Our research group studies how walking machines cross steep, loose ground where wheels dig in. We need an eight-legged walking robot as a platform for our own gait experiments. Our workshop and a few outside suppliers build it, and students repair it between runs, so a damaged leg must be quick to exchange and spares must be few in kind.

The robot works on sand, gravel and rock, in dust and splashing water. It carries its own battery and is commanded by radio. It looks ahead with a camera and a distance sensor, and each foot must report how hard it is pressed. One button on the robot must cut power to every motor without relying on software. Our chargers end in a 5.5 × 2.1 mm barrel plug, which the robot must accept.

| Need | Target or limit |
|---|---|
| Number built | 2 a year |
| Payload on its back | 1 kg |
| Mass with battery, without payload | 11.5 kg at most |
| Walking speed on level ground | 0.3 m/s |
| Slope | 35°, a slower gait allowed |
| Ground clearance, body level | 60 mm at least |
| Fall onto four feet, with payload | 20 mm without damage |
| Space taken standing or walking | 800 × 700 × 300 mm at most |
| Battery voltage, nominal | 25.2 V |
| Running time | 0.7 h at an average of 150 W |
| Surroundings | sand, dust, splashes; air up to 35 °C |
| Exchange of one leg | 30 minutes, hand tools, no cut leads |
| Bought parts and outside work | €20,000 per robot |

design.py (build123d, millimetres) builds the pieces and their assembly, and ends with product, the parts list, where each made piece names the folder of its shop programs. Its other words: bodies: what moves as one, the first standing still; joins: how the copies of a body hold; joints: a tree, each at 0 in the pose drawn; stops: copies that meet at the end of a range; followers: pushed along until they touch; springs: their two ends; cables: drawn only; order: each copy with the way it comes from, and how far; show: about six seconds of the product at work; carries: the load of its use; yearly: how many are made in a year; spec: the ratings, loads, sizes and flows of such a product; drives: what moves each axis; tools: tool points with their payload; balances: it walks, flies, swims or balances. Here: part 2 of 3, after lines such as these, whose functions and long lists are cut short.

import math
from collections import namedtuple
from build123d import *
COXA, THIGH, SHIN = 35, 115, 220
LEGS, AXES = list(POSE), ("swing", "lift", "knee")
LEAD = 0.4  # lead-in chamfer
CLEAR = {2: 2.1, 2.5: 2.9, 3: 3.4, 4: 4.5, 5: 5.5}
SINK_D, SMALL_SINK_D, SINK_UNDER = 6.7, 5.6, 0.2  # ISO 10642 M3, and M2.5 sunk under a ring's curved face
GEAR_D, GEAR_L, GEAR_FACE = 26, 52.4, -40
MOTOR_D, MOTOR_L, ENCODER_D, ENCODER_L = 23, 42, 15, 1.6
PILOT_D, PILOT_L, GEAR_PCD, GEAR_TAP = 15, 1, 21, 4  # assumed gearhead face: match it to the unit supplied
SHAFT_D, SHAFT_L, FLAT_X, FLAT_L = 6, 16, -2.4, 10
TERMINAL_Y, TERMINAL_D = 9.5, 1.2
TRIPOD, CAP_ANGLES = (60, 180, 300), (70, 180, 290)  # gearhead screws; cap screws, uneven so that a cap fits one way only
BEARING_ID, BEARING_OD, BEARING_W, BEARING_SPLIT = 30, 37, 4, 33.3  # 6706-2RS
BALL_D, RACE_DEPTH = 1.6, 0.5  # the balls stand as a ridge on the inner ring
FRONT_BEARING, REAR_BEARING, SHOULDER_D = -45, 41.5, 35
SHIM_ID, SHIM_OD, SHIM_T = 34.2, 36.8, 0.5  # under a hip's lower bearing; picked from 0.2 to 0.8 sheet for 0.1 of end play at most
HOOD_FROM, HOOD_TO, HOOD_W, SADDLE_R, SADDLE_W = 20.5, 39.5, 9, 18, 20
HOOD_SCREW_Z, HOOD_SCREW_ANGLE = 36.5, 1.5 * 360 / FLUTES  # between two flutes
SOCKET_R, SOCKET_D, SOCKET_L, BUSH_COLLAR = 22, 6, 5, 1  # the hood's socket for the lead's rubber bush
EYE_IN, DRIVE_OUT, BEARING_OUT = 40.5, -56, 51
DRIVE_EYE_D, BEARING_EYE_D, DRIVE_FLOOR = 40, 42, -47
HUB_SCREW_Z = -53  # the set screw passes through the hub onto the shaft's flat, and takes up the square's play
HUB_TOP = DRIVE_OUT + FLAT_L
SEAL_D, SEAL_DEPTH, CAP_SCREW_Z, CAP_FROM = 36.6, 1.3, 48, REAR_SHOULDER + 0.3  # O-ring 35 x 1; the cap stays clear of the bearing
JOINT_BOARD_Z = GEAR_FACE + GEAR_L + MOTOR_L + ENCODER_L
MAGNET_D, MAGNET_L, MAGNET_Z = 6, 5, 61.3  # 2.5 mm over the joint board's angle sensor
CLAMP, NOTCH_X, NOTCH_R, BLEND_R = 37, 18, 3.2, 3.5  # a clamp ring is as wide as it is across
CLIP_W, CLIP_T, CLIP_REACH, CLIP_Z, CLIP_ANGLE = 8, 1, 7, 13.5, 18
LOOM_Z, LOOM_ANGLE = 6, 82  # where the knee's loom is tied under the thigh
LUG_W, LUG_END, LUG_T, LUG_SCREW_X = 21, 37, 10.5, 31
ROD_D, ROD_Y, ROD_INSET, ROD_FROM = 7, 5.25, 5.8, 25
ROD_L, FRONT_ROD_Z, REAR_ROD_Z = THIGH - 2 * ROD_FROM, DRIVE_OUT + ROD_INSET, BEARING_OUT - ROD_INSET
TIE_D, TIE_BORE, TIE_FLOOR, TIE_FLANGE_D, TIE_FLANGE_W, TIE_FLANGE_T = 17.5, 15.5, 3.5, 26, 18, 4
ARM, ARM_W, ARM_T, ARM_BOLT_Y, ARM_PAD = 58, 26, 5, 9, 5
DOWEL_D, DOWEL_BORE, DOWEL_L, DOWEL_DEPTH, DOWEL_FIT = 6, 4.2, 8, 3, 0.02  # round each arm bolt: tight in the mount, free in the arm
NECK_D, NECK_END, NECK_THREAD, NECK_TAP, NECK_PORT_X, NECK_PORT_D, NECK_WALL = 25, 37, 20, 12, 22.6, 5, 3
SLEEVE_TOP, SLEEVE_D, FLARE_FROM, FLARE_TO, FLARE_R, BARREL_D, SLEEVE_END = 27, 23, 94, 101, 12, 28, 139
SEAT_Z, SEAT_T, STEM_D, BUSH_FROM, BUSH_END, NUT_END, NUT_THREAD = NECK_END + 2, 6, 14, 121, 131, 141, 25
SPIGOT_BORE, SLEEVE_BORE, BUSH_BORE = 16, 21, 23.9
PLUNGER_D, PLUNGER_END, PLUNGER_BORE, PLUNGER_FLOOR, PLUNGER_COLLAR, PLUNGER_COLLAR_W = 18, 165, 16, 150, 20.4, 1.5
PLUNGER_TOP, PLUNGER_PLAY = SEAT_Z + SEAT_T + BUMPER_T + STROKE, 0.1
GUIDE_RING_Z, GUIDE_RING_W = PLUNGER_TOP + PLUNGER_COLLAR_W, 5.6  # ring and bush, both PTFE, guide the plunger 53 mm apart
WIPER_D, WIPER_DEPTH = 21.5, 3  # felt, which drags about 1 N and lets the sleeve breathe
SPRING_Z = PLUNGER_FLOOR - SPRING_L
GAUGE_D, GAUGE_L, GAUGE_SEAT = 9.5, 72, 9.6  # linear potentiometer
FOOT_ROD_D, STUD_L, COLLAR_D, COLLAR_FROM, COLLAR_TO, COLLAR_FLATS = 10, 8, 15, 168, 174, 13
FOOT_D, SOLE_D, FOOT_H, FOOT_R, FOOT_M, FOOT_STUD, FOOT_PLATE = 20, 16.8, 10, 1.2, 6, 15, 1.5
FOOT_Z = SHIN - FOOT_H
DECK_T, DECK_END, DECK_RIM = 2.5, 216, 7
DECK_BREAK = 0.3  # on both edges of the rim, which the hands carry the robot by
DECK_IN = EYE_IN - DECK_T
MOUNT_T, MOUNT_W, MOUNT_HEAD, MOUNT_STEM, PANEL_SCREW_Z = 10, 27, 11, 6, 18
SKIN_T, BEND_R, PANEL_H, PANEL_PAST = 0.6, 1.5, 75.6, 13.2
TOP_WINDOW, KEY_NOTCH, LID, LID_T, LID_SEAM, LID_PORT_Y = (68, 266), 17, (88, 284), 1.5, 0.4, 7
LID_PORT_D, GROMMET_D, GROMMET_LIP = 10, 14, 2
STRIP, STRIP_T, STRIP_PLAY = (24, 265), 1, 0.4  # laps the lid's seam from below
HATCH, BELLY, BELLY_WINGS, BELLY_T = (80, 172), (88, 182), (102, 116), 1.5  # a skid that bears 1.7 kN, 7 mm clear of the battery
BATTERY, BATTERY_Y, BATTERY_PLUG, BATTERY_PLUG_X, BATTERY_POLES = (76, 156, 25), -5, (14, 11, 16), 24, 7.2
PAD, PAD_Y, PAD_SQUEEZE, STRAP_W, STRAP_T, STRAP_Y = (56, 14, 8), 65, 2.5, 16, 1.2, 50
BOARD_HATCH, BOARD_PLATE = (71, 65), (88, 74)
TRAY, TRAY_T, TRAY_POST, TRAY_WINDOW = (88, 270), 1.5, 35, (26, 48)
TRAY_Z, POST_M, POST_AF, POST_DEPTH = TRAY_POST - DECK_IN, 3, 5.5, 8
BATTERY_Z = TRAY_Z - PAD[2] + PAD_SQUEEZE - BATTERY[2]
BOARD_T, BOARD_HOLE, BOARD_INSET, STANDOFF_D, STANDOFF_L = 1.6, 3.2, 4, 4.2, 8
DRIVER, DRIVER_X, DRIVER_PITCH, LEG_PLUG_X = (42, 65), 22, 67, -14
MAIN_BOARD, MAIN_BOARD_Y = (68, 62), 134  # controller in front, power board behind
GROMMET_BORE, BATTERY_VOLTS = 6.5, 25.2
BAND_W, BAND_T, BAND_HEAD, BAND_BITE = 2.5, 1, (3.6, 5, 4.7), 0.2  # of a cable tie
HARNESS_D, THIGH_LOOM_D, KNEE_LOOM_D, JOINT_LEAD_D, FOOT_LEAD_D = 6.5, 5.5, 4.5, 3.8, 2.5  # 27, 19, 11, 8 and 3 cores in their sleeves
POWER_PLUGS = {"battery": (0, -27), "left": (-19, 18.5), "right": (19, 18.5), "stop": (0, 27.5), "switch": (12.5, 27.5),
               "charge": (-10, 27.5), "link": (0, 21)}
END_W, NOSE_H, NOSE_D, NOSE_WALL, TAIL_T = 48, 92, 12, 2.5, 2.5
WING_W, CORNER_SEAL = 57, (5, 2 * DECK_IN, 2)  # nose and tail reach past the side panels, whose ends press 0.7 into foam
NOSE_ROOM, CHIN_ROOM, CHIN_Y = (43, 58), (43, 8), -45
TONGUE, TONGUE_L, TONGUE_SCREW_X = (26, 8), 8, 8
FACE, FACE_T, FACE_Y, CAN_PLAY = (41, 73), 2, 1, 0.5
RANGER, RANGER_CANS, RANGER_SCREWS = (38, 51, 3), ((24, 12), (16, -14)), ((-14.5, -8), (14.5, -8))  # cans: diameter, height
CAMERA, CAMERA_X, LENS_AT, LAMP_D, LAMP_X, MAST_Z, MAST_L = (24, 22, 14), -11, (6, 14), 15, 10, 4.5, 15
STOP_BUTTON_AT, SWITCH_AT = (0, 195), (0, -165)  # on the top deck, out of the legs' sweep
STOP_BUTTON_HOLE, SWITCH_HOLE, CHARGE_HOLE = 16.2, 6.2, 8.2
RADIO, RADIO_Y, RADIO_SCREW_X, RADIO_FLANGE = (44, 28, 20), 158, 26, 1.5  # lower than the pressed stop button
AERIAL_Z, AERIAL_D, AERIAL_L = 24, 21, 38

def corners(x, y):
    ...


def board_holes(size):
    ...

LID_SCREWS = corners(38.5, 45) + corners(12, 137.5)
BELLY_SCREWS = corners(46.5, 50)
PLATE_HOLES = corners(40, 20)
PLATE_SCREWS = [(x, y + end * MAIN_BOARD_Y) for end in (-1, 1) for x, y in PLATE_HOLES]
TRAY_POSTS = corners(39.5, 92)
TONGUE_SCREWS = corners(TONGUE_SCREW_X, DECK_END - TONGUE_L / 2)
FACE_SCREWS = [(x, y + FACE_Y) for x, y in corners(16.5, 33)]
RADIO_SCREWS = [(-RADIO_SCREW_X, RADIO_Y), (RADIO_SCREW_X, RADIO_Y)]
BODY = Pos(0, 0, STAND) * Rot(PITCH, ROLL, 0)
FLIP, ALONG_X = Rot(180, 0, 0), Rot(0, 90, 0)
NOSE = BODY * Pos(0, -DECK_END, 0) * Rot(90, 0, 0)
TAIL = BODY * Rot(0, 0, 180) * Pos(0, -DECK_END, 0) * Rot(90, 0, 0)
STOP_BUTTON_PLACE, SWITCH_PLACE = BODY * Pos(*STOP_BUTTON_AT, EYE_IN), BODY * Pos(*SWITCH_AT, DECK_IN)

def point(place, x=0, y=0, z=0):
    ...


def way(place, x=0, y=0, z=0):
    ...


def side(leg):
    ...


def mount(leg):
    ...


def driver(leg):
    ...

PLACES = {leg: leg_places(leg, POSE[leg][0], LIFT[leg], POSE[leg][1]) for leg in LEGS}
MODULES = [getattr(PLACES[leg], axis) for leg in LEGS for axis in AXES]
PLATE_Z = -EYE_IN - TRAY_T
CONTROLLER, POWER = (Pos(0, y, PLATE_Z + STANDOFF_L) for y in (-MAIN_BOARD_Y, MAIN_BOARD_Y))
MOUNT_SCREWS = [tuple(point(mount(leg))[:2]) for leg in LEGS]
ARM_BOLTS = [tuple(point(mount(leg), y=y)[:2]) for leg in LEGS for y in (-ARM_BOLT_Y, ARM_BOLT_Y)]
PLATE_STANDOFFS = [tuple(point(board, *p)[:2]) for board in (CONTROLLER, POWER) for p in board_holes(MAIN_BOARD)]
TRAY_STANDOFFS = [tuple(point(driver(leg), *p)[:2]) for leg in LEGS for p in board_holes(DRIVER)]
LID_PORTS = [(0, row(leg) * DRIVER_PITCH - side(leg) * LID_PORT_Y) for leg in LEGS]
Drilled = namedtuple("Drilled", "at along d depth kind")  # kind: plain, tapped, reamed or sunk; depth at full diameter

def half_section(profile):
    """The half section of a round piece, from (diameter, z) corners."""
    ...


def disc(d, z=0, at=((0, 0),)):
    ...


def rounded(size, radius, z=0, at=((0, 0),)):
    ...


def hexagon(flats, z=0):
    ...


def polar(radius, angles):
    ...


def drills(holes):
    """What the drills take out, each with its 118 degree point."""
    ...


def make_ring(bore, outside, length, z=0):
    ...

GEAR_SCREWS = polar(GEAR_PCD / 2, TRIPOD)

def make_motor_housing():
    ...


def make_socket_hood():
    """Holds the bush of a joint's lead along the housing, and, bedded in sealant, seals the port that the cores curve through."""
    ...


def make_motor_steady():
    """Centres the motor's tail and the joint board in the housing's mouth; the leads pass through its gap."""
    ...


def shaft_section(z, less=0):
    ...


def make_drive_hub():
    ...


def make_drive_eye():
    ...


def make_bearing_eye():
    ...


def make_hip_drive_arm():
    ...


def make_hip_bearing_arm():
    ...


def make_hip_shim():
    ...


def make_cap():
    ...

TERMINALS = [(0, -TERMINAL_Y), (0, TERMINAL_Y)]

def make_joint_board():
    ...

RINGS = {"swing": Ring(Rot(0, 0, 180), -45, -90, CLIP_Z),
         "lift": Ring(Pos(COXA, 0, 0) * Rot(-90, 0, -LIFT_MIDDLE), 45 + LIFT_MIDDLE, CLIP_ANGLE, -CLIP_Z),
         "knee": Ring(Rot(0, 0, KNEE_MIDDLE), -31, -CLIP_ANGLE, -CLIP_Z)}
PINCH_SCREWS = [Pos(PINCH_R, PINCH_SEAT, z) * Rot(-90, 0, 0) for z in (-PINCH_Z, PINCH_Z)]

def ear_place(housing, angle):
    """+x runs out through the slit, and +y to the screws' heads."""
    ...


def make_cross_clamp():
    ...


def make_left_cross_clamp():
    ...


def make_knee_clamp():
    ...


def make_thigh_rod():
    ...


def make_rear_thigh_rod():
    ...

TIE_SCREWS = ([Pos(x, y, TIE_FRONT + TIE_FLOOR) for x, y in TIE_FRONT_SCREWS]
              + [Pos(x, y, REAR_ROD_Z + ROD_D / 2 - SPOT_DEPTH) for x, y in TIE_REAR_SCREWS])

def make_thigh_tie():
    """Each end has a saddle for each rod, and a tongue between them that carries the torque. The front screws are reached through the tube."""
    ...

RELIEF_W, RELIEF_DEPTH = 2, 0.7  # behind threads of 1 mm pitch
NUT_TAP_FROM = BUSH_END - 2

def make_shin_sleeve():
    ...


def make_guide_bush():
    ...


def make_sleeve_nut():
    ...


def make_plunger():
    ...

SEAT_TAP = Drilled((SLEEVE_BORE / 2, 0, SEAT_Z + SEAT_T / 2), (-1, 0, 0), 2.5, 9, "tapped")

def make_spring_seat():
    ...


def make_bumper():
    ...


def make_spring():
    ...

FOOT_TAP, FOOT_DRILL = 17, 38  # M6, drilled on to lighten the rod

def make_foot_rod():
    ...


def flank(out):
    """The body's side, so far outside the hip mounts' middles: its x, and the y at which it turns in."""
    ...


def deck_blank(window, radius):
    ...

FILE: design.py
def top_deck_blank():
    """Notches in the window let a key reach the driver boards' outer screws."""
    end = (TOP_WINDOW[1] - KEY_NOTCH) / 2
    with BuildSketch() as sketch:
        add(deck_blank(TOP_WINDOW, 3))
        with Locations(*[(s * TOP_WINDOW[0] / 2, y) for s in (-1, 1) for y in (-end, -DRIVER_PITCH, 0, DRIVER_PITCH, end)]):
            RectangleRounded(KEY_NOTCH, KEY_NOTCH, 3, mode=Mode.SUBTRACT)
        for at, d in ((STOP_BUTTON_AT, STOP_BUTTON_HOLE), (SWITCH_AT, SWITCH_HOLE)):
            with Locations(at):
                Circle(d / 2, mode=Mode.SUBTRACT)
    return sketch.sketch


def bottom_deck_blank():
    with BuildSketch() as sketch:
        add(deck_blank(HATCH, 3))
        with GridLocations(0, 2 * MAIN_BOARD_Y, 1, 2):
            RectangleRounded(*BOARD_HATCH, 3, mode=Mode.SUBTRACT)
    return sketch.sketch


def deck_holes(places, d, kind):
    """Both decks are drawn with their outer face up."""
    return [Drilled((x, y, DECK_T), (0, 0, -1), d, DECK_T + 3, kind) for x, y in places]


FRAME_HOLES = deck_holes(MOUNT_SCREWS + TONGUE_SCREWS, CLEAR[3], "sunk")
TOP_DECK_HOLES = FRAME_HOLES + deck_holes(LID_SCREWS + RADIO_SCREWS, 2.5, "tapped") + deck_holes([(0, RADIO_Y)], 13, "plain")  # the radio's plug passes
BOTTOM_DECK_HOLES = FRAME_HOLES + deck_holes(BELLY_SCREWS + PLATE_SCREWS, 2.5, "tapped") + deck_holes(TRAY_POSTS, CLEAR[3], "sunk")


def rim_edges(deck):
    return [edge for face in deck.faces().filter_by(Axis.Z) for edge in face.outer_wire().edges()]


def make_top_deck():
    with BuildPart() as deck:
        extrude(top_deck_blank(), DECK_T)
        chamfer(rim_edges(deck), DECK_BREAK)
        add(drills(TOP_DECK_HOLES), mode=Mode.SUBTRACT)
    return deck.part


def make_bottom_deck():
    with BuildPart() as deck:
        extrude(bottom_deck_blank(), DECK_T)
        chamfer(rim_edges(deck), DECK_BREAK)
        add(drills(BOTTOM_DECK_HOLES), mode=Mode.SUBTRACT)
    return deck.part


def mount_outline():
    with BuildSketch(Plane.YZ) as sketch:
        Rectangle(MOUNT_STEM, 2 * DECK_IN)
        with GridLocations(0, 2 * DECK_IN - MOUNT_HEAD, 1, 2):
            Rectangle(MOUNT_W, MOUNT_HEAD)
        fillet(sketch.vertices().filter_by(lambda v: abs(v.X) < MOUNT_STEM and abs(v.Y) < DECK_IN - 1), NOTCH_R)
    return sketch.sketch


MOUNT_HOLES = [*[Drilled((0, y, s * DECK_IN), (0, 0, -s), *hole) for s in (-1, 1) for y in (-ARM_BOLT_Y, ARM_BOLT_Y)
                 for hole in ((DOWEL_D - DOWEL_FIT, DOWEL_DEPTH + 0.5, "reamed"), (4, MOUNT_HEAD + 3, "tapped"))],
               *[Drilled((0, 0, s * DECK_IN), (0, 0, -s), 3, 9, "tapped") for s in (-1, 1)],
               *[Drilled((MOUNT_T / 2, 0, s * PANEL_SCREW_Z), (-1, 0, 0), 3, MOUNT_T + 3, "tapped") for s in (-1, 1)]]


def make_hip_mount():
    with BuildPart() as post:
        extrude(mount_outline(), MOUNT_T / 2, both=True)
        add(drills(MOUNT_HOLES), mode=Mode.SUBTRACT)
    return post.part


PANEL_SCREWS = [mount(leg) * Pos(MOUNT_T / 2 + SKIN_T, 0, z) * ALONG_X for leg in LEGS for z in (-PANEL_SCREW_Z, PANEL_SCREW_Z)]


# A bead of sealant closes the panel's long edges against the decks
def make_side_panel():
    with BuildPart() as panel:
        with BuildSketch():
            with BuildLine():
                faces = []
                for out, radius in ((MOUNT_T / 2, BEND_R), (MOUNT_T / 2 + SKIN_T, BEND_R + SKIN_T)):
                    x, y = flank(out)
                    end_x, end_y, _ = point(mount("R4"), out, PANEL_PAST)
                    faces.append(FilletPolyline((end_x, -end_y), (x, -y), (x, y), (end_x, end_y), radius=radius))
                Line(faces[0] @ 0, faces[1] @ 0)
                Line(faces[0] @ 1, faces[1] @ 1)
            make_face()
        extrude(amount=PANEL_H / 2, both=True)
        with Locations(*PANEL_SCREWS[8:]):
            Cylinder(CLEAR[3] / 2, 4 * SKIN_T, mode=Mode.SUBTRACT)
    return panel.part


def make_belly_cover():
    with BuildPart() as cover:
        extrude(rounded(BELLY, 6), BELLY_T)
        extrude(rounded(BELLY_WINGS, 4), BELLY_T)  # between the hip arms
        extrude(disc(CLEAR[2.5], 0, BELLY_SCREWS), BELLY_T, mode=Mode.SUBTRACT)
    return cover.part


def make_lid_half():
    """The harnesses' grommets lie in the seam, so that a leg comes off with its plugs."""
    with BuildPart() as lid:
        extrude(rounded(LID, 6), LID_T)
        extrude(disc(CLEAR[2.5], 0, LID_SCREWS), LID_T, mode=Mode.SUBTRACT)
        extrude(disc(LID_PORT_D, 0, LID_PORTS), LID_T, mode=Mode.SUBTRACT)
        split(bisect_by=Plane.YZ.offset(LID_SEAM / 2))
    return lid.part


def make_seam_strip():
    """Glued under the left half of the lid; the right half lies on it. A pair of grommets fills each notch."""
    with BuildPart() as strip:
        with BuildSketch():
            RectangleRounded(*STRIP, 2)
            with Locations(((STRIP[0] - GROMMET_D - STRIP_PLAY) / 2 + GROMMET_D / 2, 0)), GridLocations(0, DRIVER_PITCH, 1, 4):
                RectangleRounded(STRIP[0] + GROMMET_D, 2 * LID_PORT_Y + GROMMET_D + STRIP_PLAY, GROMMET_D / 2, mode=Mode.SUBTRACT)
        extrude(amount=STRIP_T)
    return strip.part


def make_corner_seal():
    with BuildPart() as seal:
        Box(*CORNER_SEAL, align=(Align.CENTER, Align.CENTER, Align.MIN))
    return seal.part


def standoff_holes(places):
    return [Drilled((x, y, TRAY_T), (0, 0, -1), STANDOFF_D, 2 * TRAY_T, "plain") for x, y in places]


def board_plate_blank():
    return rounded(BOARD_PLATE, 6) - disc(CLEAR[2.5], 0, PLATE_HOLES)


def make_board_plate():
    """Lets the controller or the power board down through the belly."""
    with BuildPart() as plate:
        extrude(board_plate_blank(), TRAY_T)
        add(drills(standoff_holes(board_holes(MAIN_BOARD))), mode=Mode.SUBTRACT)
    return plate.part


def tray_blank():
    with BuildSketch() as sketch:
        RectangleRounded(*TRAY, 4)
        with GridLocations(2 * DRIVER_X, DRIVER_PITCH, 2, 4):
            RectangleRounded(*TRAY_WINDOW, 5, mode=Mode.SUBTRACT)
        with Locations(*TRAY_POSTS):
            Circle(CLEAR[3] / 2, mode=Mode.SUBTRACT)
    return sketch.sketch


def make_tray():
    with BuildPart() as tray:
        extrude(tray_blank(), TRAY_T)
        add(drills(standoff_holes(TRAY_STANDOFFS)), mode=Mode.SUBTRACT)
    return tray.part


def make_battery_pad():
    with BuildPart() as pad:
        extrude(rounded(PAD, 4), PAD[2])
    return pad.part


# Nose box and tail plate are drawn with z outward from the decks' ends and y up.
def tongues():
    return rounded(TONGUE, 1, 0, [(0, s * (DECK_IN - TONGUE[1] / 2)) for s in (-1, 1)])


def nose_outline():
    return rounded((END_W, NOSE_H), 2, 0, [(0, EYE_IN - NOSE_H / 2)])


def nose_rooms():
    return rounded(NOSE_ROOM, NOTCH_R) + rounded(CHIN_ROOM, NOTCH_R, 0, [(0, CHIN_Y)])


def tail_outline():
    return rounded((WING_W, 2 * EYE_IN), 2)


def winged_outline():
    with BuildSketch() as sketch:
        add([nose_outline(), tail_outline()])
        offset(amount=NOTCH_R)
        offset(amount=-NOTCH_R)
    return sketch.sketch


TONGUE_HOLES = [Drilled((x, y, -TONGUE_L / 2), (0, -y, 0), 3, TONGUE[1] + 3, "tapped") for x, y in corners(TONGUE_SCREW_X, DECK_IN)]
CHIN_TAP = Drilled((0, EYE_IN - NOSE_H, MAST_Z), (0, 1, 0), 3, 7, "tapped")
NOSE_HOLES = [*TONGUE_HOLES, CHIN_TAP,
              *[Drilled((x, EYE_IN, MAST_Z), (0, -1, 0), CLEAR[5], 13, "plain") for x in (CAMERA_X, LAMP_X)],
              *[Drilled((x, y, NOSE_D), (0, 0, -1), d, 7, "tapped") for d, spots in ((2.5, FACE_SCREWS), (2, RANGER_SCREWS)) for x, y in spots]]


def make_nose_box():
    with BuildPart() as box:
        extrude(nose_outline(), NOSE_D)
        chamfer(box.edges().group_by(Axis.Z)[-1], LEAD)
        extrude(winged_outline(), TAIL_T)
        extrude(tongues(), -TONGUE_L)
        extrude(nose_rooms(), NOSE_D - NOSE_WALL, mode=Mode.SUBTRACT)
        for d, y in RANGER_CANS:
            extrude(disc(d + CAN_PLAY, 0, [(0, y)]), NOSE_D, mode=Mode.SUBTRACT)
        add(drills(NOSE_HOLES), mode=Mode.SUBTRACT)
    return box.part


def make_nose_panel():
    with BuildPart() as panel:
        extrude(rounded(FACE, 1, 0, [(0, FACE_Y)]), FACE_T)
        extrude(disc(CLEAR[2.5], 0, FACE_SCREWS), FACE_T, mode=Mode.SUBTRACT)
        for d, y in RANGER_CANS:
            extrude(disc(d + CAN_PLAY, 0, [(0, y)]), FACE_T, mode=Mode.SUBTRACT)
    return panel.part


def make_tail_plate():
    with BuildPart() as plate:
        extrude(tail_outline(), TAIL_T)
        chamfer(plate.edges().group_by(Axis.Z)[-1], LEAD)
        extrude(tongues(), -TONGUE_L)
        extrude(disc(CHARGE_HOLE), TAIL_T, mode=Mode.SUBTRACT)
        add(drills(TONGUE_HOLES), mode=Mode.SUBTRACT)
    return plate.part


def make_board(size):
    with BuildPart() as board:
        Box(*size, BOARD_T, align=(Align.CENTER, Align.CENTER, Align.MIN))
        extrude(disc(BOARD_HOLE, 0, board_holes(size)), BOARD_T, mode=Mode.SUBTRACT)
    return board.part


def make_driver_board():
    return make_board(DRIVER)


def make_controller_board():
    return make_board(MAIN_BOARD)


BATTERY_PADS = [(s * BATTERY_POLES / 2, POWER_PLUGS["battery"][1]) for s in (-1, 1)]


def make_power_board():
    with BuildPart() as board:
        add(make_board(MAIN_BOARD))
        extrude(disc(2.7, 0, BATTERY_PADS), BOARD_T, mode=Mode.SUBTRACT)
    return board.part


# ---- Bought parts
def make_round(profile):
    with BuildPart() as piece:
        revolve(half_section(profile), Axis.Z)
    return piece.part


def make_bearing_ring(bore, outside, race, mode):
    with BuildPart() as ring:
        add(make_ring(bore, outside, BEARING_W))
        chamfer(ring.edges().filter_by(GeomType.CIRCLE), 0.15)
        revolve(half_section([(race, (BEARING_W - BALL_D) / 2), (race + 2 * RACE_DEPTH, BEARING_W / 2), (race, (BEARING_W + BALL_D) / 2)]),
                Axis.Z, mode=mode)
    return ring.part


def make_bearing_inner_ring():
    return make_bearing_ring(BEARING_ID, BEARING_SPLIT - 0.1, BEARING_SPLIT - 0.1, Mode.ADD)


def make_bearing_outer_ring():
    return make_bearing_ring(BEARING_SPLIT, BEARING_OD, BEARING_SPLIT, Mode.SUBTRACT)


def make_gearmotor():
    motor = GEAR_FACE + GEAR_L
    with BuildPart() as unit:
        extrude(disc(GEAR_D, GEAR_FACE), GEAR_L)
        chamfer(unit.edges().filter_by(GeomType.CIRCLE), 0.3)
        extrude(disc(PILOT_D - 0.02, GEAR_FACE), -PILOT_L)
        extrude(disc(MOTOR_D, motor), MOTOR_L)
        extrude(disc(ENCODER_D, motor + MOTOR_L), ENCODER_L)
        extrude(disc(TERMINAL_D, motor + MOTOR_L, TERMINALS), 3.6)
        extrude(disc(3, GEAR_FACE, GEAR_SCREWS), GEAR_TAP, mode=Mode.SUBTRACT)
        extrude(disc(SHAFT_D + 0.05, GEAR_FACE - PILOT_L), 9.1, mode=Mode.SUBTRACT)
    return unit.part


def make_gear_shaft():
    with BuildPart() as shaft:
        extrude(shaft_section(GEAR_FACE - SHAFT_L, 0.02), FLAT_L)
        chamfer(shaft.edges().group_by(Axis.Z)[0], 0.3)
        extrude(disc(SHAFT_D - 0.02, HUB_TOP), SHAFT_L - FLAT_L + 8)
    return shaft.part


def make_cable_bush(bore, d, length):
    collar = d + 2 * BUSH_COLLAR
    return make_round([(bore, -BUSH_COLLAR), (collar, -BUSH_COLLAR), (collar, 0), (d, 0), (d, length), (bore, length)])


def make_clip(d):
    """A P-clip with its screw on z and its cable along y."""
    loop = Pos(CLIP_REACH, 0, CLIP_T + d / 2) * Rot(90, 0, 0)
    with BuildPart() as clip:
        with Locations((CLIP_REACH, 0, 0)):
            Box(CLIP_REACH + 3, CLIP_W, 2 * CLIP_T, align=(Align.MAX, Align.CENTER, Align.MIN))
        extrude(loop * disc(d + 2 * CLIP_T), CLIP_W / 2, both=True)
        extrude(loop * disc(d), CLIP_W / 2, both=True, mode=Mode.SUBTRACT)
        extrude(disc(CLEAR[2.5]), 2 * CLIP_T, mode=Mode.SUBTRACT)
    return clip.part


def make_guide_ring():
    with BuildPart() as ring:
        add(make_ring(PLUNGER_D - PLUNGER_PLAY, SLEEVE_BORE - PLUNGER_PLAY, GUIDE_RING_W - 0.1, GUIDE_RING_Z))
        with Locations((PLUNGER_D / 2, 0, GUIDE_RING_Z)):
            Box(PLUNGER_D / 2, 1, 2 * GUIDE_RING_W, mode=Mode.SUBTRACT)
    return ring.part


def make_linear_pot():
    with BuildPart() as pot:
        extrude(disc(GAUGE_D, SEAT_Z), GAUGE_L)
        extrude(disc(3.1, SEAT_Z + 6), GAUGE_L, mode=Mode.SUBTRACT)
    return pot.part


def make_linear_pot_rod():
    with BuildPart() as rod:
        extrude(disc(3, PLUNGER_FLOOR), 6 - GAUGE_L)
    return rod.part


def make_lid_grommet():
    top = LID_T + GROMMET_LIP
    return make_round([(GROMMET_BORE, -GROMMET_LIP), (GROMMET_D - 1, -GROMMET_LIP), (GROMMET_D, 0), (LID_PORT_D, 0),
                       (LID_PORT_D, LID_T), (GROMMET_D, LID_T), (GROMMET_D - 1, top), (GROMMET_BORE, top)])


def make_cable_tie():
    """Drawn tight round a harness."""
    inside = HARNESS_D - 2 * BAND_BITE
    with BuildPart() as tie:
        add(make_ring(inside, inside + 2 * BAND_T, BAND_W, -BAND_W / 2))
        extrude(rounded(BAND_HEAD, 0.5, 0, [((HARNESS_D + BAND_HEAD[0]) / 2, 0)]), BAND_HEAD[2] / 2, both=True)
    return tie.part


LOOM_R = (TIE_D + KNEE_LOOM_D) / 2


def make_loom_tie():
    """Closed round the thigh's tie on the z axis, and round the loom that lies along it at +x.
    Its head points along the thigh to the lift axis, clear of the hip's cap when the leg is raised."""
    with BuildPart() as tie:
        with BuildSketch():
            slope = math.degrees(math.acos((TIE_D - KNEE_LOOM_D) / (2 * LOOM_R)))
            for grow, mode in ((BAND_T, Mode.ADD), (0, Mode.SUBTRACT)):
                large, small = TIE_D / 2 + grow, KNEE_LOOM_D / 2 + grow
                Circle(large, mode=mode)
                with Locations((LOOM_R, 0)):
                    Circle(small, mode=mode)
                Polygon(*polar(large, (slope, -slope)), *[(LOOM_R + x, y) for x, y in polar(small, (-slope, slope))], align=None, mode=mode)
        extrude(amount=BAND_W / 2, both=True)
        head = rounded(BAND_HEAD, 0.5, 0, [(-(TIE_D + BAND_HEAD[0]) / 2 - BAND_BITE, 0)])
        extrude(Rot(0, 0, -LOOM_ANGLE) * head, BAND_HEAD[2] / 2, both=True)
    return tie.part


def make_o_ring(bore, cord):
    with BuildPart() as ring:
        Torus((bore + cord) / 2, cord / 2)
    return ring.part


def make_foot_stud():
    with BuildPart() as stud:
        with Locations((0, 0, FOOT_STUD / 2)):
            Cylinder(FOOT_M / 2, FOOT_STUD)
        chamfer(stud.edges().group_by(Axis.Z)[-1], FOOT_M * 0.1)
        with Locations((0, 0, -FOOT_PLATE / 2)):
            Cylinder(FOOT_D / 2 - 1, FOOT_PLATE)
    return stud.part


def make_foot():
    with BuildPart() as foot:
        with Locations((0, 0, -FOOT_H / 2)):
            Cone(SOLE_D / 2, FOOT_D / 2, FOOT_H)
        fillet(foot.edges().group_by(Axis.Z)[0], FOOT_R)
        with Locations((0, 0, -FOOT_PLATE / 2)):
            Cylinder(FOOT_D / 2 - 1, FOOT_PLATE, mode=Mode.SUBTRACT)  # rubber reaches round the plate's edge
    return foot.part


def make_screw(d, length, head, key):
    """head: (diameter, z) corners from the shank outward and up."""
    top = head[-1][1]
    with BuildPart() as screw:
        revolve(half_section([(0, -length), (d, -length), *head, (0, top)]), Axis.Z)
        extrude(hexagon(key, top), -0.55 * key, mode=Mode.SUBTRACT)
    return screw.part


def make_button_screw(d, length):
    across = {2.5: 4.7, 3: 5.7, 4: 7.6}[d]
    return make_screw(d, length, [(d, 0), (across, 0), (across, 0.1 * d), (0.8 * across, 0.38 * d), (0.45 * across, 0.55 * d)], {2.5: 1.5, 3: 2, 4: 2.5}[d])


def make_sunk_screw(d=3, length=8, head=SINK_D):
    return make_screw(d, length, [(d, (d - head) / 2), (head, 0)], d - 1)


def make_cap_screw(length, d=2):
    across = {2: 3.8, 2.5: 4.5, 3: 5.5}[d]
    return make_screw(d, length, [(d, 0), (across, 0), (across, d)], d - 0.5)


def make_set_screw(d, length):
    return make_screw(d, length, [(d, 0)], d / 2)


def make_thin_nut(d):
    flats, height = {5: (8, 2.7), 6: (8, 2), 8: (13, 4)}[d]
    with BuildPart() as nut:
        extrude(hexagon(flats), height)
        extrude(disc(d), height, mode=Mode.SUBTRACT)
    return nut.part


def make_tray_post():
    up = (Align.CENTER, Align.CENTER, Align.MIN)
    with BuildPart() as standoff:
        Cylinder(0.59 * POST_AF, TRAY_POST, align=up)
        chamfer(standoff.edges().filter_by(GeomType.CIRCLE), 0.08 * POST_AF)  # turned ends, which cut the hexagon's corners
        with BuildSketch():
            RegularPolygon(POST_AF / 2, 6, major_radius=False, rotation=30)
        extrude(amount=TRAY_POST, mode=Mode.INTERSECT)
        with Locations((0, 0, 0), (0, 0, TRAY_POST - POST_DEPTH)):
            Cylinder(POST_M / 2, POST_DEPTH, align=up, mode=Mode.SUBTRACT)  # threads, at their major diameter
    return standoff.part


BATTERY_SOCKET = Pos(BATTERY_PLUG_X, BATTERY[1] / 2, BATTERY[2] / 2) * Rot(90, 0, 0)  # XT60, sunk in the pack's rear end


def make_battery():
    with BuildPart() as pack:
        extrude(rounded(BATTERY, 3), BATTERY[2])
        extrude(BATTERY_SOCKET * rounded((7.04, 14.44), 1), 7.5, mode=Mode.SUBTRACT)
    return pack.part


def make_battery_plug():
    with BuildPart() as plug:
        extrude(BATTERY_SOCKET * rounded(BATTERY_PLUG[::2], 1), -BATTERY_PLUG[1])
        extrude(BATTERY_SOCKET * rounded((7, 14.4), 1), 7)
    return plug.part


def make_battery_strap():
    """Closed round tray and battery; it opens under the battery."""
    right = [(BATTERY[0] / 2, BATTERY_Z), (TRAY[0] / 2, TRAY_Z), (TRAY[0] / 2, TRAY_Z + TRAY_T)]
    with BuildPart() as strap:
        with BuildSketch(Plane.XZ):
            held = Polygon(*right, *[(-x, z) for x, z in right[::-1]], align=None)
            offset(amount=STRAP_T)
            add(held, mode=Mode.SUBTRACT)
        extrude(amount=STRAP_W / 2, both=True)
    return strap.part


def make_ranger():
    floor = NOSE_D - NOSE_WALL
    with BuildPart() as ranger:
        extrude(rounded(RANGER, 3, floor), -RANGER[2])
        for d, y in RANGER_CANS:
            extrude(disc(d, floor, [(0, y)]), NOSE_WALL + FACE_T)
            extrude(disc(d - 3, NOSE_D + FACE_T, [(0, y)]), -1, mode=Mode.SUBTRACT)
        extrude(disc(2.4, floor, RANGER_SCREWS), -RANGER[2], mode=Mode.SUBTRACT)
    return ranger.part


def hollow_stud():
    """M5, pointing down from a camera or lamp; the lead runs through it."""
    return Pos(0, 0, MAST_Z) * Rot(90, 0, 0) * make_ring(2.5, 5, MAST_L)


def make_camera():
    with BuildPart() as camera:
        extrude(rounded(CAMERA, 2, 0, [(0, CAMERA[1] / 2)]), CAMERA[2])
        add(hollow_stud())
    return camera.part


def make_lamp():
    with BuildPart() as lamp:
        extrude(disc(LAMP_D, 0, [(0, LAMP_D / 2 - 1)]), CAMERA[2])
        chamfer(lamp.edges().group_by(Axis.Z)[-1], 1)
        split(bisect_by=Plane.XZ, keep=Keep.BOTTOM)
        add(hollow_stud())
    return lamp.part


def make_radio():
    with BuildPart() as radio:
        extrude(rounded(RADIO, 4), RADIO[2])
        chamfer(radio.edges().group_by(Axis.Z)[-1], 1.5)
        extrude(rounded((2 * RADIO_SCREW_X + 10, 14), 3), RADIO_FLANGE)
        extrude(disc(CLEAR[2.5], 0, [(x, 0) for x, _ in RADIO_SCREWS]), RADIO_FLANGE, mode=Mode.SUBTRACT)
        extrude(disc(AERIAL_D, RADIO[2]), AERIAL_Z - RADIO[2])
        extrude(disc(6.35, AERIAL_Z), 6)  # SMA socket, 1/4-36
    return radio.part


def make_aerial():
    return make_round([(6.35, 0), (AERIAL_D, 0), (AERIAL_D, 2), (11, 13), (7.5, AERIAL_L - 1.5), (5, AERIAL_L), (0, AERIAL_L), (0, 7), (6.35, 7)])


def make_stop_button():
    return make_round([(0, -9.5), (16, -9.5), (16, 0), (20, 0), (20, 4), (18, 5), (13.4, 5), (13.4, 0), (0, 0)])


def make_stop_head():
    with BuildPart() as head:
        extrude(disc(30, 13), 14)
        fillet(head.edges().group_by(Axis.Z)[-1], 7)
        fillet(head.edges().group_by(Axis.Z)[0], 1.5)
        extrude(disc(13.1, 13), -8.8)
    return head.part


def make_stop_button_nut():
    with BuildPart() as nut:
        add(make_ring(16, 20, 4, -6))
        extrude(disc(2, -6, polar(10, range(0, 360, 30))), 4, mode=Mode.SUBTRACT)
    return nut.part


def make_stop_contacts():
    with BuildPart() as block:
        extrude(rounded((20, 20), 2, -9.5), -6)
        extrude(rounded((17.3, 17.8), 0.5, -15.5), -12.5)
        extrude(rounded((2.8, 0.5), 0.1, -28, corners(4.4, 6.7)), -6)
    return block.part


def make_main_switch():
    with BuildPart() as switch:
        extrude(rounded((7.9, 13.2), 0.5), -9.7)
        extrude(rounded((2, 0.8), 0.1, -9.7, [(0, 0), (0, -4.7)]), -4.2)
        extrude(disc(6), 9)
        extrude(disc(4.4, 4.5), 9, mode=Mode.SUBTRACT)
    return switch.part


def make_switch_lever():
    with BuildPart() as lever:
        Sphere(2.15)
        revolve(half_section([(0, 0), (2, 0), (3, 11.1), (2, 12.3), (0, 12.6)]), Axis.Z)
    return lever.part


def make_charge_socket():
    return make_round([(0, -13), (6.5, -13), (6.5, -8), (8, -8), (8, 0), (10, 0), (10, 2), (5.7, 2), (5.7, -8), (2, -8), (2, 1), (0, 1)])


LEVER_PIVOT, LEVER_THROW = SWITCH_PLACE * Pos(0, 0, 6.9), 25


def copies(piece, places):
    return [place * piece for place in places]


def on_body(spots, z, turn=Rot()):
    return [BODY * Pos(x, y, z) * turn for x, y in spots]


def clip_place(leg, axis):
    ring, s = RINGS[axis], side(leg)
    reach = s * (1 if axis == "knee" else -1)
    return getattr(PLACES[leg], axis).housing * Rot(0, 0, s * ring.clip) * Pos(CLAMP / 2, 0, ring.clip_z) * ALONG_X * Rot(0, 0, 90 * reach)


def loom_place(leg):
    """On the thigh's tie, with +x toward the loom under it."""
    return PLACES[leg].lift.yoke * Pos(THIGH / 2, 0, LOOM_Z) * (Rot() if side(leg) > 0 else FLIP) * Rot(0, 0, LOOM_ANGLE)


LEAD_BUSH, NECK_BUSH = Pos(SOCKET_R, 0, HOOD_FROM), Pos(-NECK_D / 2, 0, NECK_PORT_X) * ALONG_X  # on a housing, and on a shin
PACK = BODY * Pos(0, BATTERY_Y, BATTERY_Z)
# Places and directions of each harness between lid and hip. It flexes all the way from its grommet to the swing clip, on 3.5 diameters
# or more through the whole swing. The rear ones pass wide of the stop button.
ARCHES = {"L1": [((-10, -106, 70), (-4, -7, 4)), ((-20, -181, 63), (-7, -8, -2)), ((-76, -193, 60), (-8, 1, -6))],
          "L2": [((-14, -18, 70), (-7, 5, 4)), ((-93, -9, 56), (-5, -7, -2))],
          "L3": [((-30, 61, 80), (-7, 8, 0)), ((-84, 127, 59), (-10, -1, -5))],
          "L4": [((-4, 111, 60), (-5, 4, 8)), ((-19, 122, 70), (-8, 6, 1)), ((-46, 178, 70), (3, 9, 4)), ((-29, 240, 69), (-4, 7, -4)),
                 ((-42, 250, 60), (-9, 2, -4))],
          "R1": [((2, -110, 65), (0, -3, 9)), ((-6, -127, 84), (-5, -8, 3)), ((-7, -174, 72), (6, -6, -5)), ((32, -177, 61), (9, 4, 2)),
                 ((75, -180, 60), (7, -5, -4))],
          "R2": [((33, -10, 80), (9, 5, -2)), ((87, -27, 59), (7, -6, -4))],
          "R3": [((23, 59, 86), (5, 8, 2)), ((81, 123, 62), (8, -1, -5))],
          "R4": [((23, 121, 80), (6, 8, 0)), ((46, 179, 75), (-3, 9, 3)), ((28, 239, 70), (4, 8, -5)), ((42, 250, 60), (9, 2, -4))]}
# A tie on each side of a grommet keeps the harness from sliding, and the upper one closes its sleeve
GROMMET_TIES = (EYE_IN - GROMMET_LIP - BAND_HEAD[2] / 2, EYE_IN + LID_T + GROMMET_LIP + BAND_HEAD[2] / 2)

if __name__ == "__main__":
    legs = list(PLACES.values())
    housings, yokes = [m.housing for m in MODULES], [m.yoke for m in MODULES]
    hips, shins = [p.swing.yoke for p in legs], [p.shin for p in legs]
    feet = [s * Pos(0, 0, FOOT_Z) * FLIP for s in shins]
    thigh_ends, ties = [m.yoke for p in legs for m in (p.lift, p.knee)], [p.lift.yoke * Pos(THIGH / 2, 0, 0) for p in legs]
    ears = [ear_place(getattr(PLACES[leg], axis).housing, side(leg) * RINGS[axis].ear) for leg in LEGS for axis in AXES]
    bearings, rod_ys = (FRONT_BEARING, REAR_BEARING), (-ROD_Y, ROD_Y)
    lug_faces = (Pos(0, 0, DRIVE_OUT) * FLIP, Pos(0, 0, BEARING_OUT))
    frame_screws = MOUNT_SCREWS + TONGUE_SCREWS
    m3x6, m25x6, m25x4 = make_button_screw(3, 6), make_button_screw(2.5, 6), make_button_screw(2.5, 4)
    assembly = Compound(children=[
        BODY * Pos(0, 0, -DECK_IN) * FLIP * make_bottom_deck(),  # Bottom deck-1
        BODY * Pos(0, 0, DECK_IN) * make_top_deck(),  # Top deck-1
        *copies(make_hip_mount(), [BODY * mount(leg) for leg in LEGS]),  # Hip mount
        *copies(make_sunk_screw(), on_body(frame_screws, -EYE_IN, FLIP) + on_body(frame_screws, EYE_IN)),  # Frame screw
        *copies(make_side_panel(), [BODY * Rot(0, 0, 180), BODY]),  # Side panel
        *copies(m3x6, [BODY * place for place in PANEL_SCREWS]),  # Panel screw
        BODY * Pos(0, 0, -EYE_IN - BELLY_T) * make_belly_cover(),  # Belly cover-1

        *copies(m25x4, on_body(BELLY_SCREWS, -EYE_IN - BELLY_T, FLIP)),  # Belly screw
        PACK * make_battery(),  # Battery-1
        PACK * make_battery_plug(),  # Battery plug-1
        *copies(make_battery_strap(), on_body([(0, -STRAP_Y), (0, STRAP_Y)], 0)),  # Battery strap
        *copies(make_battery_pad(), on_body([(0, -PAD_Y), (0, PAD_Y)], TRAY_Z - PAD[2])),  # Battery pad
        *copies(make_tray_post(), on_body(TRAY_POSTS, -DECK_IN)),  # Tray post
        *copies(make_sunk_screw(), on_body(TRAY_POSTS, -EYE_IN, FLIP)),  # Post screw
        BODY * Pos(0, 0, TRAY_Z) * make_tray(),  # Tray-1
        *copies(m3x6, on_body(TRAY_POSTS, TRAY_Z + TRAY_T)),  # Tray screw
        *copies(make_board_plate(), on_body([(0, -MAIN_BOARD_Y), (0, MAIN_BOARD_Y)], PLATE_Z)),  # Board plate
        *copies(m25x4, on_body(PLATE_SCREWS, PLATE_Z, FLIP)),  # Plate screw
        *copies(make_ring(3, STANDOFF_D, STANDOFF_L), on_body(PLATE_STANDOFFS, PLATE_Z) + on_body(TRAY_STANDOFFS, TRAY_Z)),  # Standoff
        BODY * CONTROLLER * make_controller_board(),  # Controller board-1
        BODY * POWER * make_power_board(),  # Power board-1
        *copies(make_driver_board(), [BODY * driver(leg) for leg in LEGS]),  # Driver board
        *copies(m3x6, on_body(PLATE_STANDOFFS, PLATE_Z + STANDOFF_L + BOARD_T) + on_body(TRAY_STANDOFFS, TRAY_Z + STANDOFF_L + BOARD_T)),  # Board screw
        *copies(make_lid_half(), [BODY * Pos(0, 0, EYE_IN) * Rot(0, 0, a) for a in (180, 0)]),  # Lid half
        BODY * Pos(0, 0, EYE_IN - STRIP_T) * make_seam_strip(),  # Seam strip-1
        *copies(make_lid_grommet(), on_body(LID_PORTS, EYE_IN)),  # Lid grommet
        *copies(make_cable_tie(), [place for z in GROMMET_TIES for place in on_body(LID_PORTS, z)]),  # Cable tie
        *copies(m25x4, on_body(LID_SCREWS, EYE_IN + LID_T)),  # Lid screw
        BODY * Pos(0, RADIO_Y, EYE_IN) * make_radio(),  # Radio-1
        BODY * Pos(0, RADIO_Y, EYE_IN + AERIAL_Z) * make_aerial(),  # Aerial-1
        *copies(m25x4, on_body(RADIO_SCREWS, EYE_IN + RADIO_FLANGE)),  # Radio screw
        NOSE * make_nose_box(),  # Nose box-1
        NOSE * Pos(0, 0, NOSE_D) * make_nose_panel(),  # Nose panel-1
        *copies(m25x6, [NOSE * Pos(x, y, NOSE_D + FACE_T) for x, y in FACE_SCREWS]),  # Nose screw
        NOSE * Pos(CHIN_TAP.at) * Rot(90, 0, 0) * make_cap_screw(5, 3),  # Chin screw-1
        NOSE * make_ranger(),  # Ranger-1
        *copies(make_cap_screw(5), [NOSE * Pos(x, y, NOSE_D - NOSE_WALL - RANGER[2]) * FLIP for x, y in RANGER_SCREWS]),  # Ranger screw
        NOSE * Pos(CAMERA_X, EYE_IN) * make_camera(),  # Camera-1
        NOSE * Pos(CAMERA_X, EYE_IN) * Pos(*LENS_AT, CAMERA[2]) * make_round([(0, 0), (7, 0), (7, 3), (5, 3), (0, 2)]),  # Camera lens-1
        NOSE * Pos(LAMP_X, EYE_IN) * make_lamp(),  # Lamp-1
        *copies(make_thin_nut(5), [NOSE * Pos(x, NOSE_ROOM[1] / 2, MAST_Z) * Rot(90, 0, 0) for x in (CAMERA_X, LAMP_X)]),  # Stud nut
        TAIL * make_tail_plate(),  # Tail plate-1
        *copies(make_corner_seal(), [end * Pos(s * (WING_W - CORNER_SEAL[0]) / 2, 0, -CORNER_SEAL[2]) for end in (NOSE, TAIL) for s in (-1, 1)]),  # Corner seal
        STOP_BUTTON_PLACE * make_stop_button(),  # Stop button-1
        STOP_BUTTON_PLACE * make_stop_head(),  # Stop button head-1
        STOP_BUTTON_PLACE * Pos(0, 0, 2 - DECK_T) * make_stop_button_nut(),  # Stop button nut-1
        STOP_BUTTON_PLACE * make_stop_contacts(),  # Stop contacts-1
        SWITCH_PLACE * make_main_switch(),  # Main switch-1
        LEVER_PIVOT * Rot(-LEVER_THROW / 2, 0, 0) * make_switch_lever(),  # Switch lever-1
        SWITCH_PLACE * Pos(0, 0, DECK_T) * make_thin_nut(6),  # Switch nut-1
        TAIL * Pos(0, 0, TAIL_T) * make_charge_socket(),  # Charge socket-1
        TAIL * FLIP * make_thin_nut(8),  # Socket nut-1
        *copies(make_motor_housing(), housings),  # Motor housing
        *copies(make_gearmotor(), housings),  # Gearmotor
        *copies(make_gear_shaft(), yokes),  # Gear shaft
        *copies(make_button_screw(3, 8), [h * Pos(x, y, FRONT_BEARING) * FLIP for h in housings for x, y in GEAR_SCREWS]),  # Gearhead screw
        *copies(make_motor_steady(), housings),  # Motor steady
        *copies(make_joint_board(), [h * Pos(0, 0, JOINT_BOARD_Z) for h in housings]),  # Joint board
        *copies(make_round([(0, 0), (MAGNET_D, 0), (MAGNET_D, MAGNET_L), (0, MAGNET_L)]), [y * Pos(0, 0, MAGNET_Z) for y in yokes]),  # Angle magnet
        *copies(make_socket_hood(), housings),  # Socket hood
        *copies(make_cap_screw(4), [h * Rot(0, 0, s * HOOD_SCREW_ANGLE) * Pos(SADDLE_R, 0, HOOD_SCREW_Z) * ALONG_X for h in housings for s in (-1, 1)]),  # Hood screw
        *copies(make_cable_bush(JOINT_LEAD_D, SOCKET_D, SOCKET_L), [h * LEAD_BUSH for h in housings]),  # Lead bush
        *copies(make_cable_bush(FOOT_LEAD_D, NECK_PORT_D, NECK_WALL), [s * NECK_BUSH for s in shins]),  # Neck bush
        *copies(make_clip(HARNESS_D), [clip_place(leg, "swing") for leg in LEGS]),  # Swing clip
        *copies(make_clip(THIGH_LOOM_D), [clip_place(leg, "lift") for leg in LEGS]),  # Lift clip
        *copies(make_clip(KNEE_LOOM_D), [clip_place(leg, "knee") for leg in LEGS]),  # Knee clip
        *copies(m25x4, [clip_place(leg, axis) * Pos(0, 0, 2 * CLIP_T) for leg in LEGS for axis in AXES]),  # Clip screw
        *copies(make_bearing_inner_ring(), [h * Pos(0, 0, z) for h in housings for z in bearings]),  # Bearing inner ring
        *copies(make_bearing_outer_ring(), [y * Pos(0, 0, z) for y in yokes for z in bearings]),  # Bearing outer ring
        *copies(make_drive_hub(), yokes),  # Drive hub
        *copies(make_set_screw(3, 10), [y * Pos(FLAT_X - 10, 0, HUB_SCREW_Z) * Rot(0, -90, 0) for y in yokes]),  # Hub screw
        *copies(make_sunk_screw(2.5, 5, SMALL_SINK_D), [h * Pos(CLAMP / 2 - SINK_UNDER, 0, 0) * ALONG_X for h in housings]),  # Clamp screw
        *copies(make_cap_screw(10, 3), [ear * screw for ear in ears for screw in PINCH_SCREWS]),  # Pinch screw
        *copies(make_o_ring(SHOULDER_D, 1), [y * Pos(0, 0, BEARING_OUT - SEAL_DEPTH + 0.5) for y in yokes]),  # Cap O-ring
        *copies(make_cap(), yokes),  # Cap
        *copies(make_cap_screw(5), [y * Rot(0, 0, a) * Pos(BEARING_EYE_D / 2, 0, CAP_SCREW_Z) * ALONG_X for y in yokes for a in CAP_ANGLES]),  # Cap screw
        *copies(make_hip_drive_arm(), hips),  # Hip drive arm
        *copies(make_hip_shim(), [y * Pos(0, 0, FRONT_BEARING - SHIM_T) for y in hips]),  # Hip shim
        *copies(make_hip_bearing_arm(), hips),  # Hip bearing arm
        *copies(make_button_screw(4, 20), on_body(ARM_BOLTS, -EYE_IN - ARM_T, FLIP) + on_body(ARM_BOLTS, EYE_IN + ARM_T)),  # Arm bolt
        *copies(make_ring(DOWEL_BORE, DOWEL_D, DOWEL_L), on_body(ARM_BOLTS, DOWEL_DEPTH - DECK_IN, FLIP) + on_body(ARM_BOLTS, DECK_IN - DOWEL_DEPTH)),  # Arm dowel
        *copies(make_left_cross_clamp(), [p.coxa for p in legs[:4]]),  # Left cross clamp
        *copies(make_cross_clamp(), [p.coxa for p in legs[4:]]),  # Cross clamp
        *copies(make_drive_eye(), thigh_ends),  # Drive eye
        *copies(make_bearing_eye(), thigh_ends),  # Bearing eye
        *copies(make_thigh_rod(), [p.lift.yoke * Pos(ROD_FROM, y, FRONT_ROD_Z) * FLIP * ALONG_X for p in legs for y in rod_ys]),  # Thigh rod
        *copies(make_rear_thigh_rod(), [y * Pos(ROD_FROM, ROD_Y, REAR_ROD_Z) * ALONG_X for y in thigh_ends]),  # Rear thigh rod
        *copies(make_thigh_tie(), ties),  # Thigh tie
        *copies(make_cap_screw(10, 2.5), [tie * screw for tie in ties for screw in TIE_SCREWS]),  # Tie screw
        *copies(make_loom_tie(), [loom_place(leg) for leg in LEGS]),  # Loom tie
        *copies(make_sunk_screw(), [m.yoke * face * Pos(LUG_SCREW_X, y) for p in legs for face in lug_faces for m in (p.lift, p.knee) for y in rod_ys]),  # Lug screw
        *copies(make_knee_clamp(), [p.clamp for p in legs]),  # Knee clamp
        *copies(make_round([(0, 0), (NECK_PORT_D, 0), (NECK_PORT_D, 3), (0, 3)]), [s * Pos(NECK_D / 2 - 3, 0, NECK_PORT_X) * ALONG_X for s in shins]),  # Neck grommet
        *copies(make_shin_sleeve(), shins),  # Shin sleeve
        *copies(make_spring_seat(), shins),  # Spring seat
        *copies(make_linear_pot(), shins),  # Linear pot
        *copies(make_linear_pot_rod(), shins),  # Linear pot rod
        *copies(make_set_screw(2.5, 5), [s * Pos(GAUGE_D / 2 + 5, 0, SEAT_TAP.at[2]) * ALONG_X for s in shins]),  # Seat screw
        *copies(make_bumper(), [s * Pos(0, 0, SEAT_Z + SEAT_T) for s in shins]),  # Bumper
        *copies(make_spring(), [s * Pos(0, 0, SPRING_Z) for s in shins]),  # Spring
        *copies(make_plunger(), shins),  # Plunger
        *copies(make_guide_bush(), shins),  # Guide bush
        *copies(make_guide_ring(), shins),  # Guide ring
        *copies(make_ring(PLUNGER_D - 2 * PLUNGER_PLAY, WIPER_D, WIPER_DEPTH, BUSH_END), shins),  # Wiper ring
        *copies(make_sleeve_nut(), shins),  # Sleeve nut
        *copies(make_foot_rod(), shins),  # Foot rod
        *copies(make_foot_stud(), feet),  # Foot stud
        *copies(make_foot(), feet),  # Foot
    ])


# ---- The product
def nth(name, index, each=1):
    """The copies of a piece that belong to one leg or module."""
    return [f"{name}-{index * each + k + 1}" for k in range(each)]


def one(name, index):
    return f"{name}-{index + 1}"


def thread(male, d, pitch, start, end):
    return {"male": male, "d": d, "pitch": pitch, "from": list(start), "to": list(end)}


def axial(male, d, pitch, start, end):
    return thread(male, d, pitch, (0, 0, start), (0, 0, end))


def put(names, place, direction, travel):
    return {"put": [names] if isinstance(names, str) else names, "from": way(place, *direction), "travel": travel}


def steer(names, place, *moves):
    return {"put": names, "path": [point(Pos(-place.position) * place, *move) for move in moves]}


def aside(name, steps, place, direction, travel):
    return [{"group": name, "steps": steps}, put("@" + name, place, direction, travel)]


UP, DOWN, OUT, BACK = (0, 0, 1), (0, 0, -1), (1, 0, 0), (-1, 0, 0)
ALU, HARD_ALU, SHEET_ALU, POM = "aluminium 6061-T6", "aluminium 7075-T6", "aluminium 5052-H32", "acetal (POM)"
MADE = {
    **dict.fromkeys(("Bottom deck", "Top deck", "Hip mount", "Nose box", "Tail plate", "Motor housing", "Hip drive arm", "Hip bearing arm",
                     "Cross clamp", "Left cross clamp", "Drive eye", "Bearing eye", "Knee clamp", "Shin sleeve", "Sleeve nut"), (ALU, "aluminium")),
    **dict.fromkeys(("Side panel", "Tray", "Board plate"), (SHEET_ALU, "aluminium")),
    **dict.fromkeys(("Controller board", "Power board", "Driver board", "Joint board"), ("FR4", "green plastic")),
    **dict.fromkeys(("Cap", "Nose panel"), (POM, "black plastic")),
    **dict.fromkeys(("Spring seat", "Motor steady"), (POM, "white plastic")),
    **dict.fromkeys(("Thigh rod", "Belly cover"), (HARD_ALU, "aluminium")),
    "Plunger": (HARD_ALU, "#6f6b58 anodised aluminium"), "Foot rod": (HARD_ALU, "#8a8776 anodised aluminium"),
    "Drive hub": ("alloy steel 42CrMo4", "blackened steel"),  # bar that is sold quenched and tempered, 30 HRC
    "Guide bush": ("PTFE", "white plastic"), "Socket hood": ("PA12", "#b9bbb4 plastic"),
    "Spring": ("spring steel", "steel"), "Lid half": ("PC", "clear"), "Battery pad": ("foam", "black foam"),
    "Thigh tie": (ALU, "aluminium"), "Rear thigh rod": (HARD_ALU, "aluminium"), "Hip shim": ("stainless steel 304", "stainless steel"),
    "Bumper": ("rubber", "black rubber"), "Seam strip": ("PC", "clear"), "Corner seal": ("foam", "grey foam"),  # closed cells
}
PLANNED_THREADS = {
    "Knee clamp": [thread(False, NECK_THREAD, 1, (NECK_END, 0, 0), (NECK_END - NECK_TAP, 0, 0))],
    "Shin sleeve": [axial(True, NECK_THREAD, 1, SLEEVE_TOP, NECK_END - RELIEF_W), axial(False, NUT_THREAD, 1, SLEEVE_END, NUT_TAP_FROM)],
    "Sleeve nut": [axial(True, NUT_THREAD, 1, BUSH_END, SLEEVE_END - RELIEF_W)],
    "Plunger": [axial(False, 6, 1, PLUNGER_END, PLUNGER_END - STUD_L - 2)],
    "Foot rod": [axial(True, 6, 1, PLUNGER_END - STUD_L, PLUNGER_END - RELIEF_W), axial(False, FOOT_M, 1, FOOT_Z, FOOT_Z - FOOT_TAP)],
}
GEARMOTOR = "planetary gear motor 26 mm, 24 V 20 W, 3.5 N m, with 3.3 V optical encoder (246:1 for lift and knee, 159:1 for swing)"
BEARING = "thin section ball bearing 6706-2RS C3, 30 x 37 x 4, 0.95 kN"
BATTERY_PACK = "lithium-ion battery pack 7S1P 21700, 25.2 V 4.5 Ah 45 A, with protection board, thermistor and angled XT60 plug"
LINEAR_POT = "linear potentiometer 9.5 mm, 40 mm travel, 5k, 1 N spring return"
STOP_BUTTON = "emergency stop button 16 mm, 30 mm head, twist release, 1 NC"
MAIN_SWITCH = "miniature on-off lever switch, M6 bush with loose nut, SPST, 3 A 250 V"
GROMMET = "rubber grommet for a 10 mm hole, 10 x 6.5, 1.5 mm panel"  # slit to go round the harness
FOOT = "rubber foot with stud 20 x 10, M6 x 15, 17 kg"
CAMERA_UNIT = "miniature camera 5 V 0.5 W with M5 stud"
A2 = {"finish": "stainless steel"}
STUD_THREAD = [thread(True, 5, 0.8, (0, 0, MAST_Z), (0, -MAST_L, MAST_Z))]


def unit(name, material, finish, grams, **more):
    return {"bought": name, "material": material, "finish": finish, "grams": grams, **more}


pieces = {name: {"folder": name.lower().replace(" ", "_"), "material": material, "finish": finish} for name, (material, finish) in MADE.items()}
for name, planned in PLANNED_THREADS.items():
    pieces[name]["threads"] = planned
pieces |= {
    **{name: {"bought": "ISO7380 M3x6", **A2} for name in ("Panel screw", "Tray screw", "Board screw")},
    **{name: {"bought": "ISO7380 M2.5x4", **A2} for name in ("Belly screw", "Plate screw", "Lid screw", "Radio screw", "Clip screw")},
    **{name: {"bought": "ISO10642 M3x8", **A2} for name in ("Frame screw", "Post screw", "Lug screw")},
    "Nose screw": {"bought": "ISO7380 M2.5x6", "finish": "blackened steel"}, "Ranger screw": {"bought": "ISO4762 M2x5"},
    "Gearhead screw": {"bought": "ISO7380 M3x8"}, "Arm bolt": {"bought": "ISO7380 M4x20", **A2},
    "Cap screw": {"bought": "ISO4762 M2x5"}, "Hub screw": {"bought": "ISO4026 M3x10"}, "Seat screw": {"bought": "ISO4026 M2.5x5"},
    "Clamp screw": {"bought": "ISO10642 M2.5x5", "finish": "blackened steel"},
    "Tie screw": {"bought": "ISO4762 M2.5x10", **A2}, "Chin screw": {"bought": "ISO4762 M3x5", **A2},
    "Standoff": {"bought": "STANDOFF M3x8"}, "Stud nut": {"bought": "ISO4035 M5"},
    "Charge socket": {"bought": "JACK 5.5x2.1"}, "Socket nut": {"bought": "ISO4035 M8x1"},
    "Cap O-ring": {"bought": "ORING 35x1"}, "Pinch screw": {"bought": "ISO4762 M3x10", **A2}, "Hood screw": {"bought": "ISO4762 M2x4", **A2},
    "Wiper ring": unit("felt wiper ring 17.8 x 21.5 x 3", "felt", "grey felt", 0.1),
    "Guide ring": unit("piston guide ring 21 x 18 x 5.5, PTFE, turned and slit, springs shut in its groove", "PTFE", "white plastic", 1.1, flexible=True),
    "Arm dowel": unit("hollow dowel 6 m6 x 4.2 x 8, hardened and ground", "hardened steel, 60 HRC", "ground steel", 0.9),
    "Gearmotor": unit(GEARMOTOR, "steel", "steel", 245,
                      threads=[thread(False, 3, 0.5, (x, y, GEAR_FACE), (x, y, GEAR_FACE + GEAR_TAP)) for x, y in GEAR_SCREWS]),
    "Gear shaft": unit(GEARMOTOR, "steel C45", "blackened steel", 5),
    "Bearing inner ring": unit(BEARING, "bearing steel", "ground steel", 3.3),
    "Bearing outer ring": unit(BEARING, "bearing steel", "ground steel", 3.8),
    "Angle magnet": unit("neodymium magnet N35, 6 x 5, magnetised across its diameter", "neodymium", "nickel plated", 1.1),
    "Lead bush": unit("rubber cable bush with collar, for a 6 mm hole and a 4 mm cable", "rubber", "#b9bbb4 rubber", 0.15),
    "Neck bush": unit("rubber cable bush with collar, for a 5 mm hole and a 2.5 mm cable", "rubber", "#b9bbb4 rubber", 0.1),
    **{f"{axis.title()} clip": unit(f"nylon P-clip {d} mm, 8 wide, M2.5", "pa66", "white plastic", 0.3)
       for axis, d in zip(AXES, (HARNESS_D, THIGH_LOOM_D, KNEE_LOOM_D))},
    "Linear pot": unit(LINEAR_POT, "aluminium", "black paint", 9),
    "Linear pot rod": unit(LINEAR_POT, "stainless steel", "stainless steel", 3.7),
    "Lid grommet": unit(GROMMET, "rubber", "#b9bbb4 rubber", 0.6, flexible=True),
    "Neck grommet": unit("blind silicone grommet for a 5 mm hole", "silicone", "#b9bbb4 rubber", 0.1),
    "Battery strap": unit("hook-and-loop strap 16 x 300 with pull tab", "fabric", "black fabric", 3, flexible=True),
    **{name: unit("cable tie 2.5 x 100, nylon, 80 N", "pa66", "white plastic", 0.3, flexible=True) for name in ("Cable tie", "Loom tie")},
    "Foot stud": unit(FOOT, "zinc steel", "zinc steel", 5.79, threads=[axial(True, FOOT_M, 1, 0, FOOT_STUD)]),
    "Foot": unit(FOOT, "rubber", "#4f4636 rubber", 2.72),
    "Tray post": unit("hexagon standoff M3 x 35, female-female, 5.5 across flats, aluminium", "aluminium", "aluminium", 2.2,
                      threads=[axial(False, POST_M, 0.5, 0, POST_DEPTH), axial(False, POST_M, 0.5, TRAY_POST, TRAY_POST - POST_DEPTH)]),
    "Battery": unit(BATTERY_PACK, "PVC", "blue plastic", 535),
    "Battery plug": unit(BATTERY_PACK, "PA6", "yellow plastic", 5),
    "Radio": unit("radio modem with video input, 2.4 GHz, 5 V 1 W, flanged case with SMA socket", "aluminium", "aluminium", 45, threads=[axial(True, 6.35, 0.706, AERIAL_Z, AERIAL_Z + 6)]),
    "Aerial": unit("stub aerial 2.4 GHz, SMA", "ABS", "black plastic", 7, threads=[axial(False, 6.35, 0.706, 0, 7)]),
    "Ranger": unit("ultrasonic distance sensor module 5 V 0.1 W", "ABS", "#24282a plastic", 14),
    "Camera": unit(CAMERA_UNIT, "aluminium", "light grey paint", 16, threads=STUD_THREAD),
    "Camera lens": unit(CAMERA_UNIT, "ABS", "black plastic", 1),
    "Lamp": unit("LED spot lamp 5 V 0.3 W with M5 stud", "aluminium", "grey paint", 6, threads=STUD_THREAD),
    "Stop button": unit(STOP_BUTTON, "PA6", "black plastic", 5, threads=[axial(True, 16, 1, -9.5, -0.5)]),
    "Stop button head": unit(STOP_BUTTON, "PA6", "red plastic", 6),
    "Stop button nut": unit(STOP_BUTTON, "PA6", "grey plastic", 1.5, threads=[axial(False, 16, 1, -6, -2)]),
    "Stop contacts": unit(STOP_BUTTON, "PA6", "grey plastic", 5),
    "Main switch": unit(MAIN_SWITCH, "brass", "nickel plated", 3, threads=[axial(True, 6, 0.75, 0.5, 9)]),
    "Switch lever": unit(MAIN_SWITCH, "brass", "chrome", 0.9),
    "Switch nut": unit(MAIN_SWITCH, "brass", "nickel plated", 0.4, threads=[axial(False, 6, 0.75, 0, 2)]),
}

bodies, joins, joints, stops, drives, springs, followers = {"frame": []}, [], [], [], [], [], []
MOTOR_TORQUE, MOTOR_RPM, GEAR_EFFICIENCY, GEAR_PEAK = 0.019, 4000, 0.6, 4.5
RATIO = {"swing": 159, "lift": 246, "knee": 246}
# Neighbouring legs share their room: a hip has its whole swing only when the next leg swings too, which the controller sees to
# Every thread between two metal pieces gets medium threadlocker (none at the lid), which also seals the cap and hub screws


def cross_clamp(i):
    return one("Left cross clamp" if i < 4 else "Cross clamp", i % 4)


def clip(m):
    return one(f"{AXES[m % 3].title()} clip", m // 3)
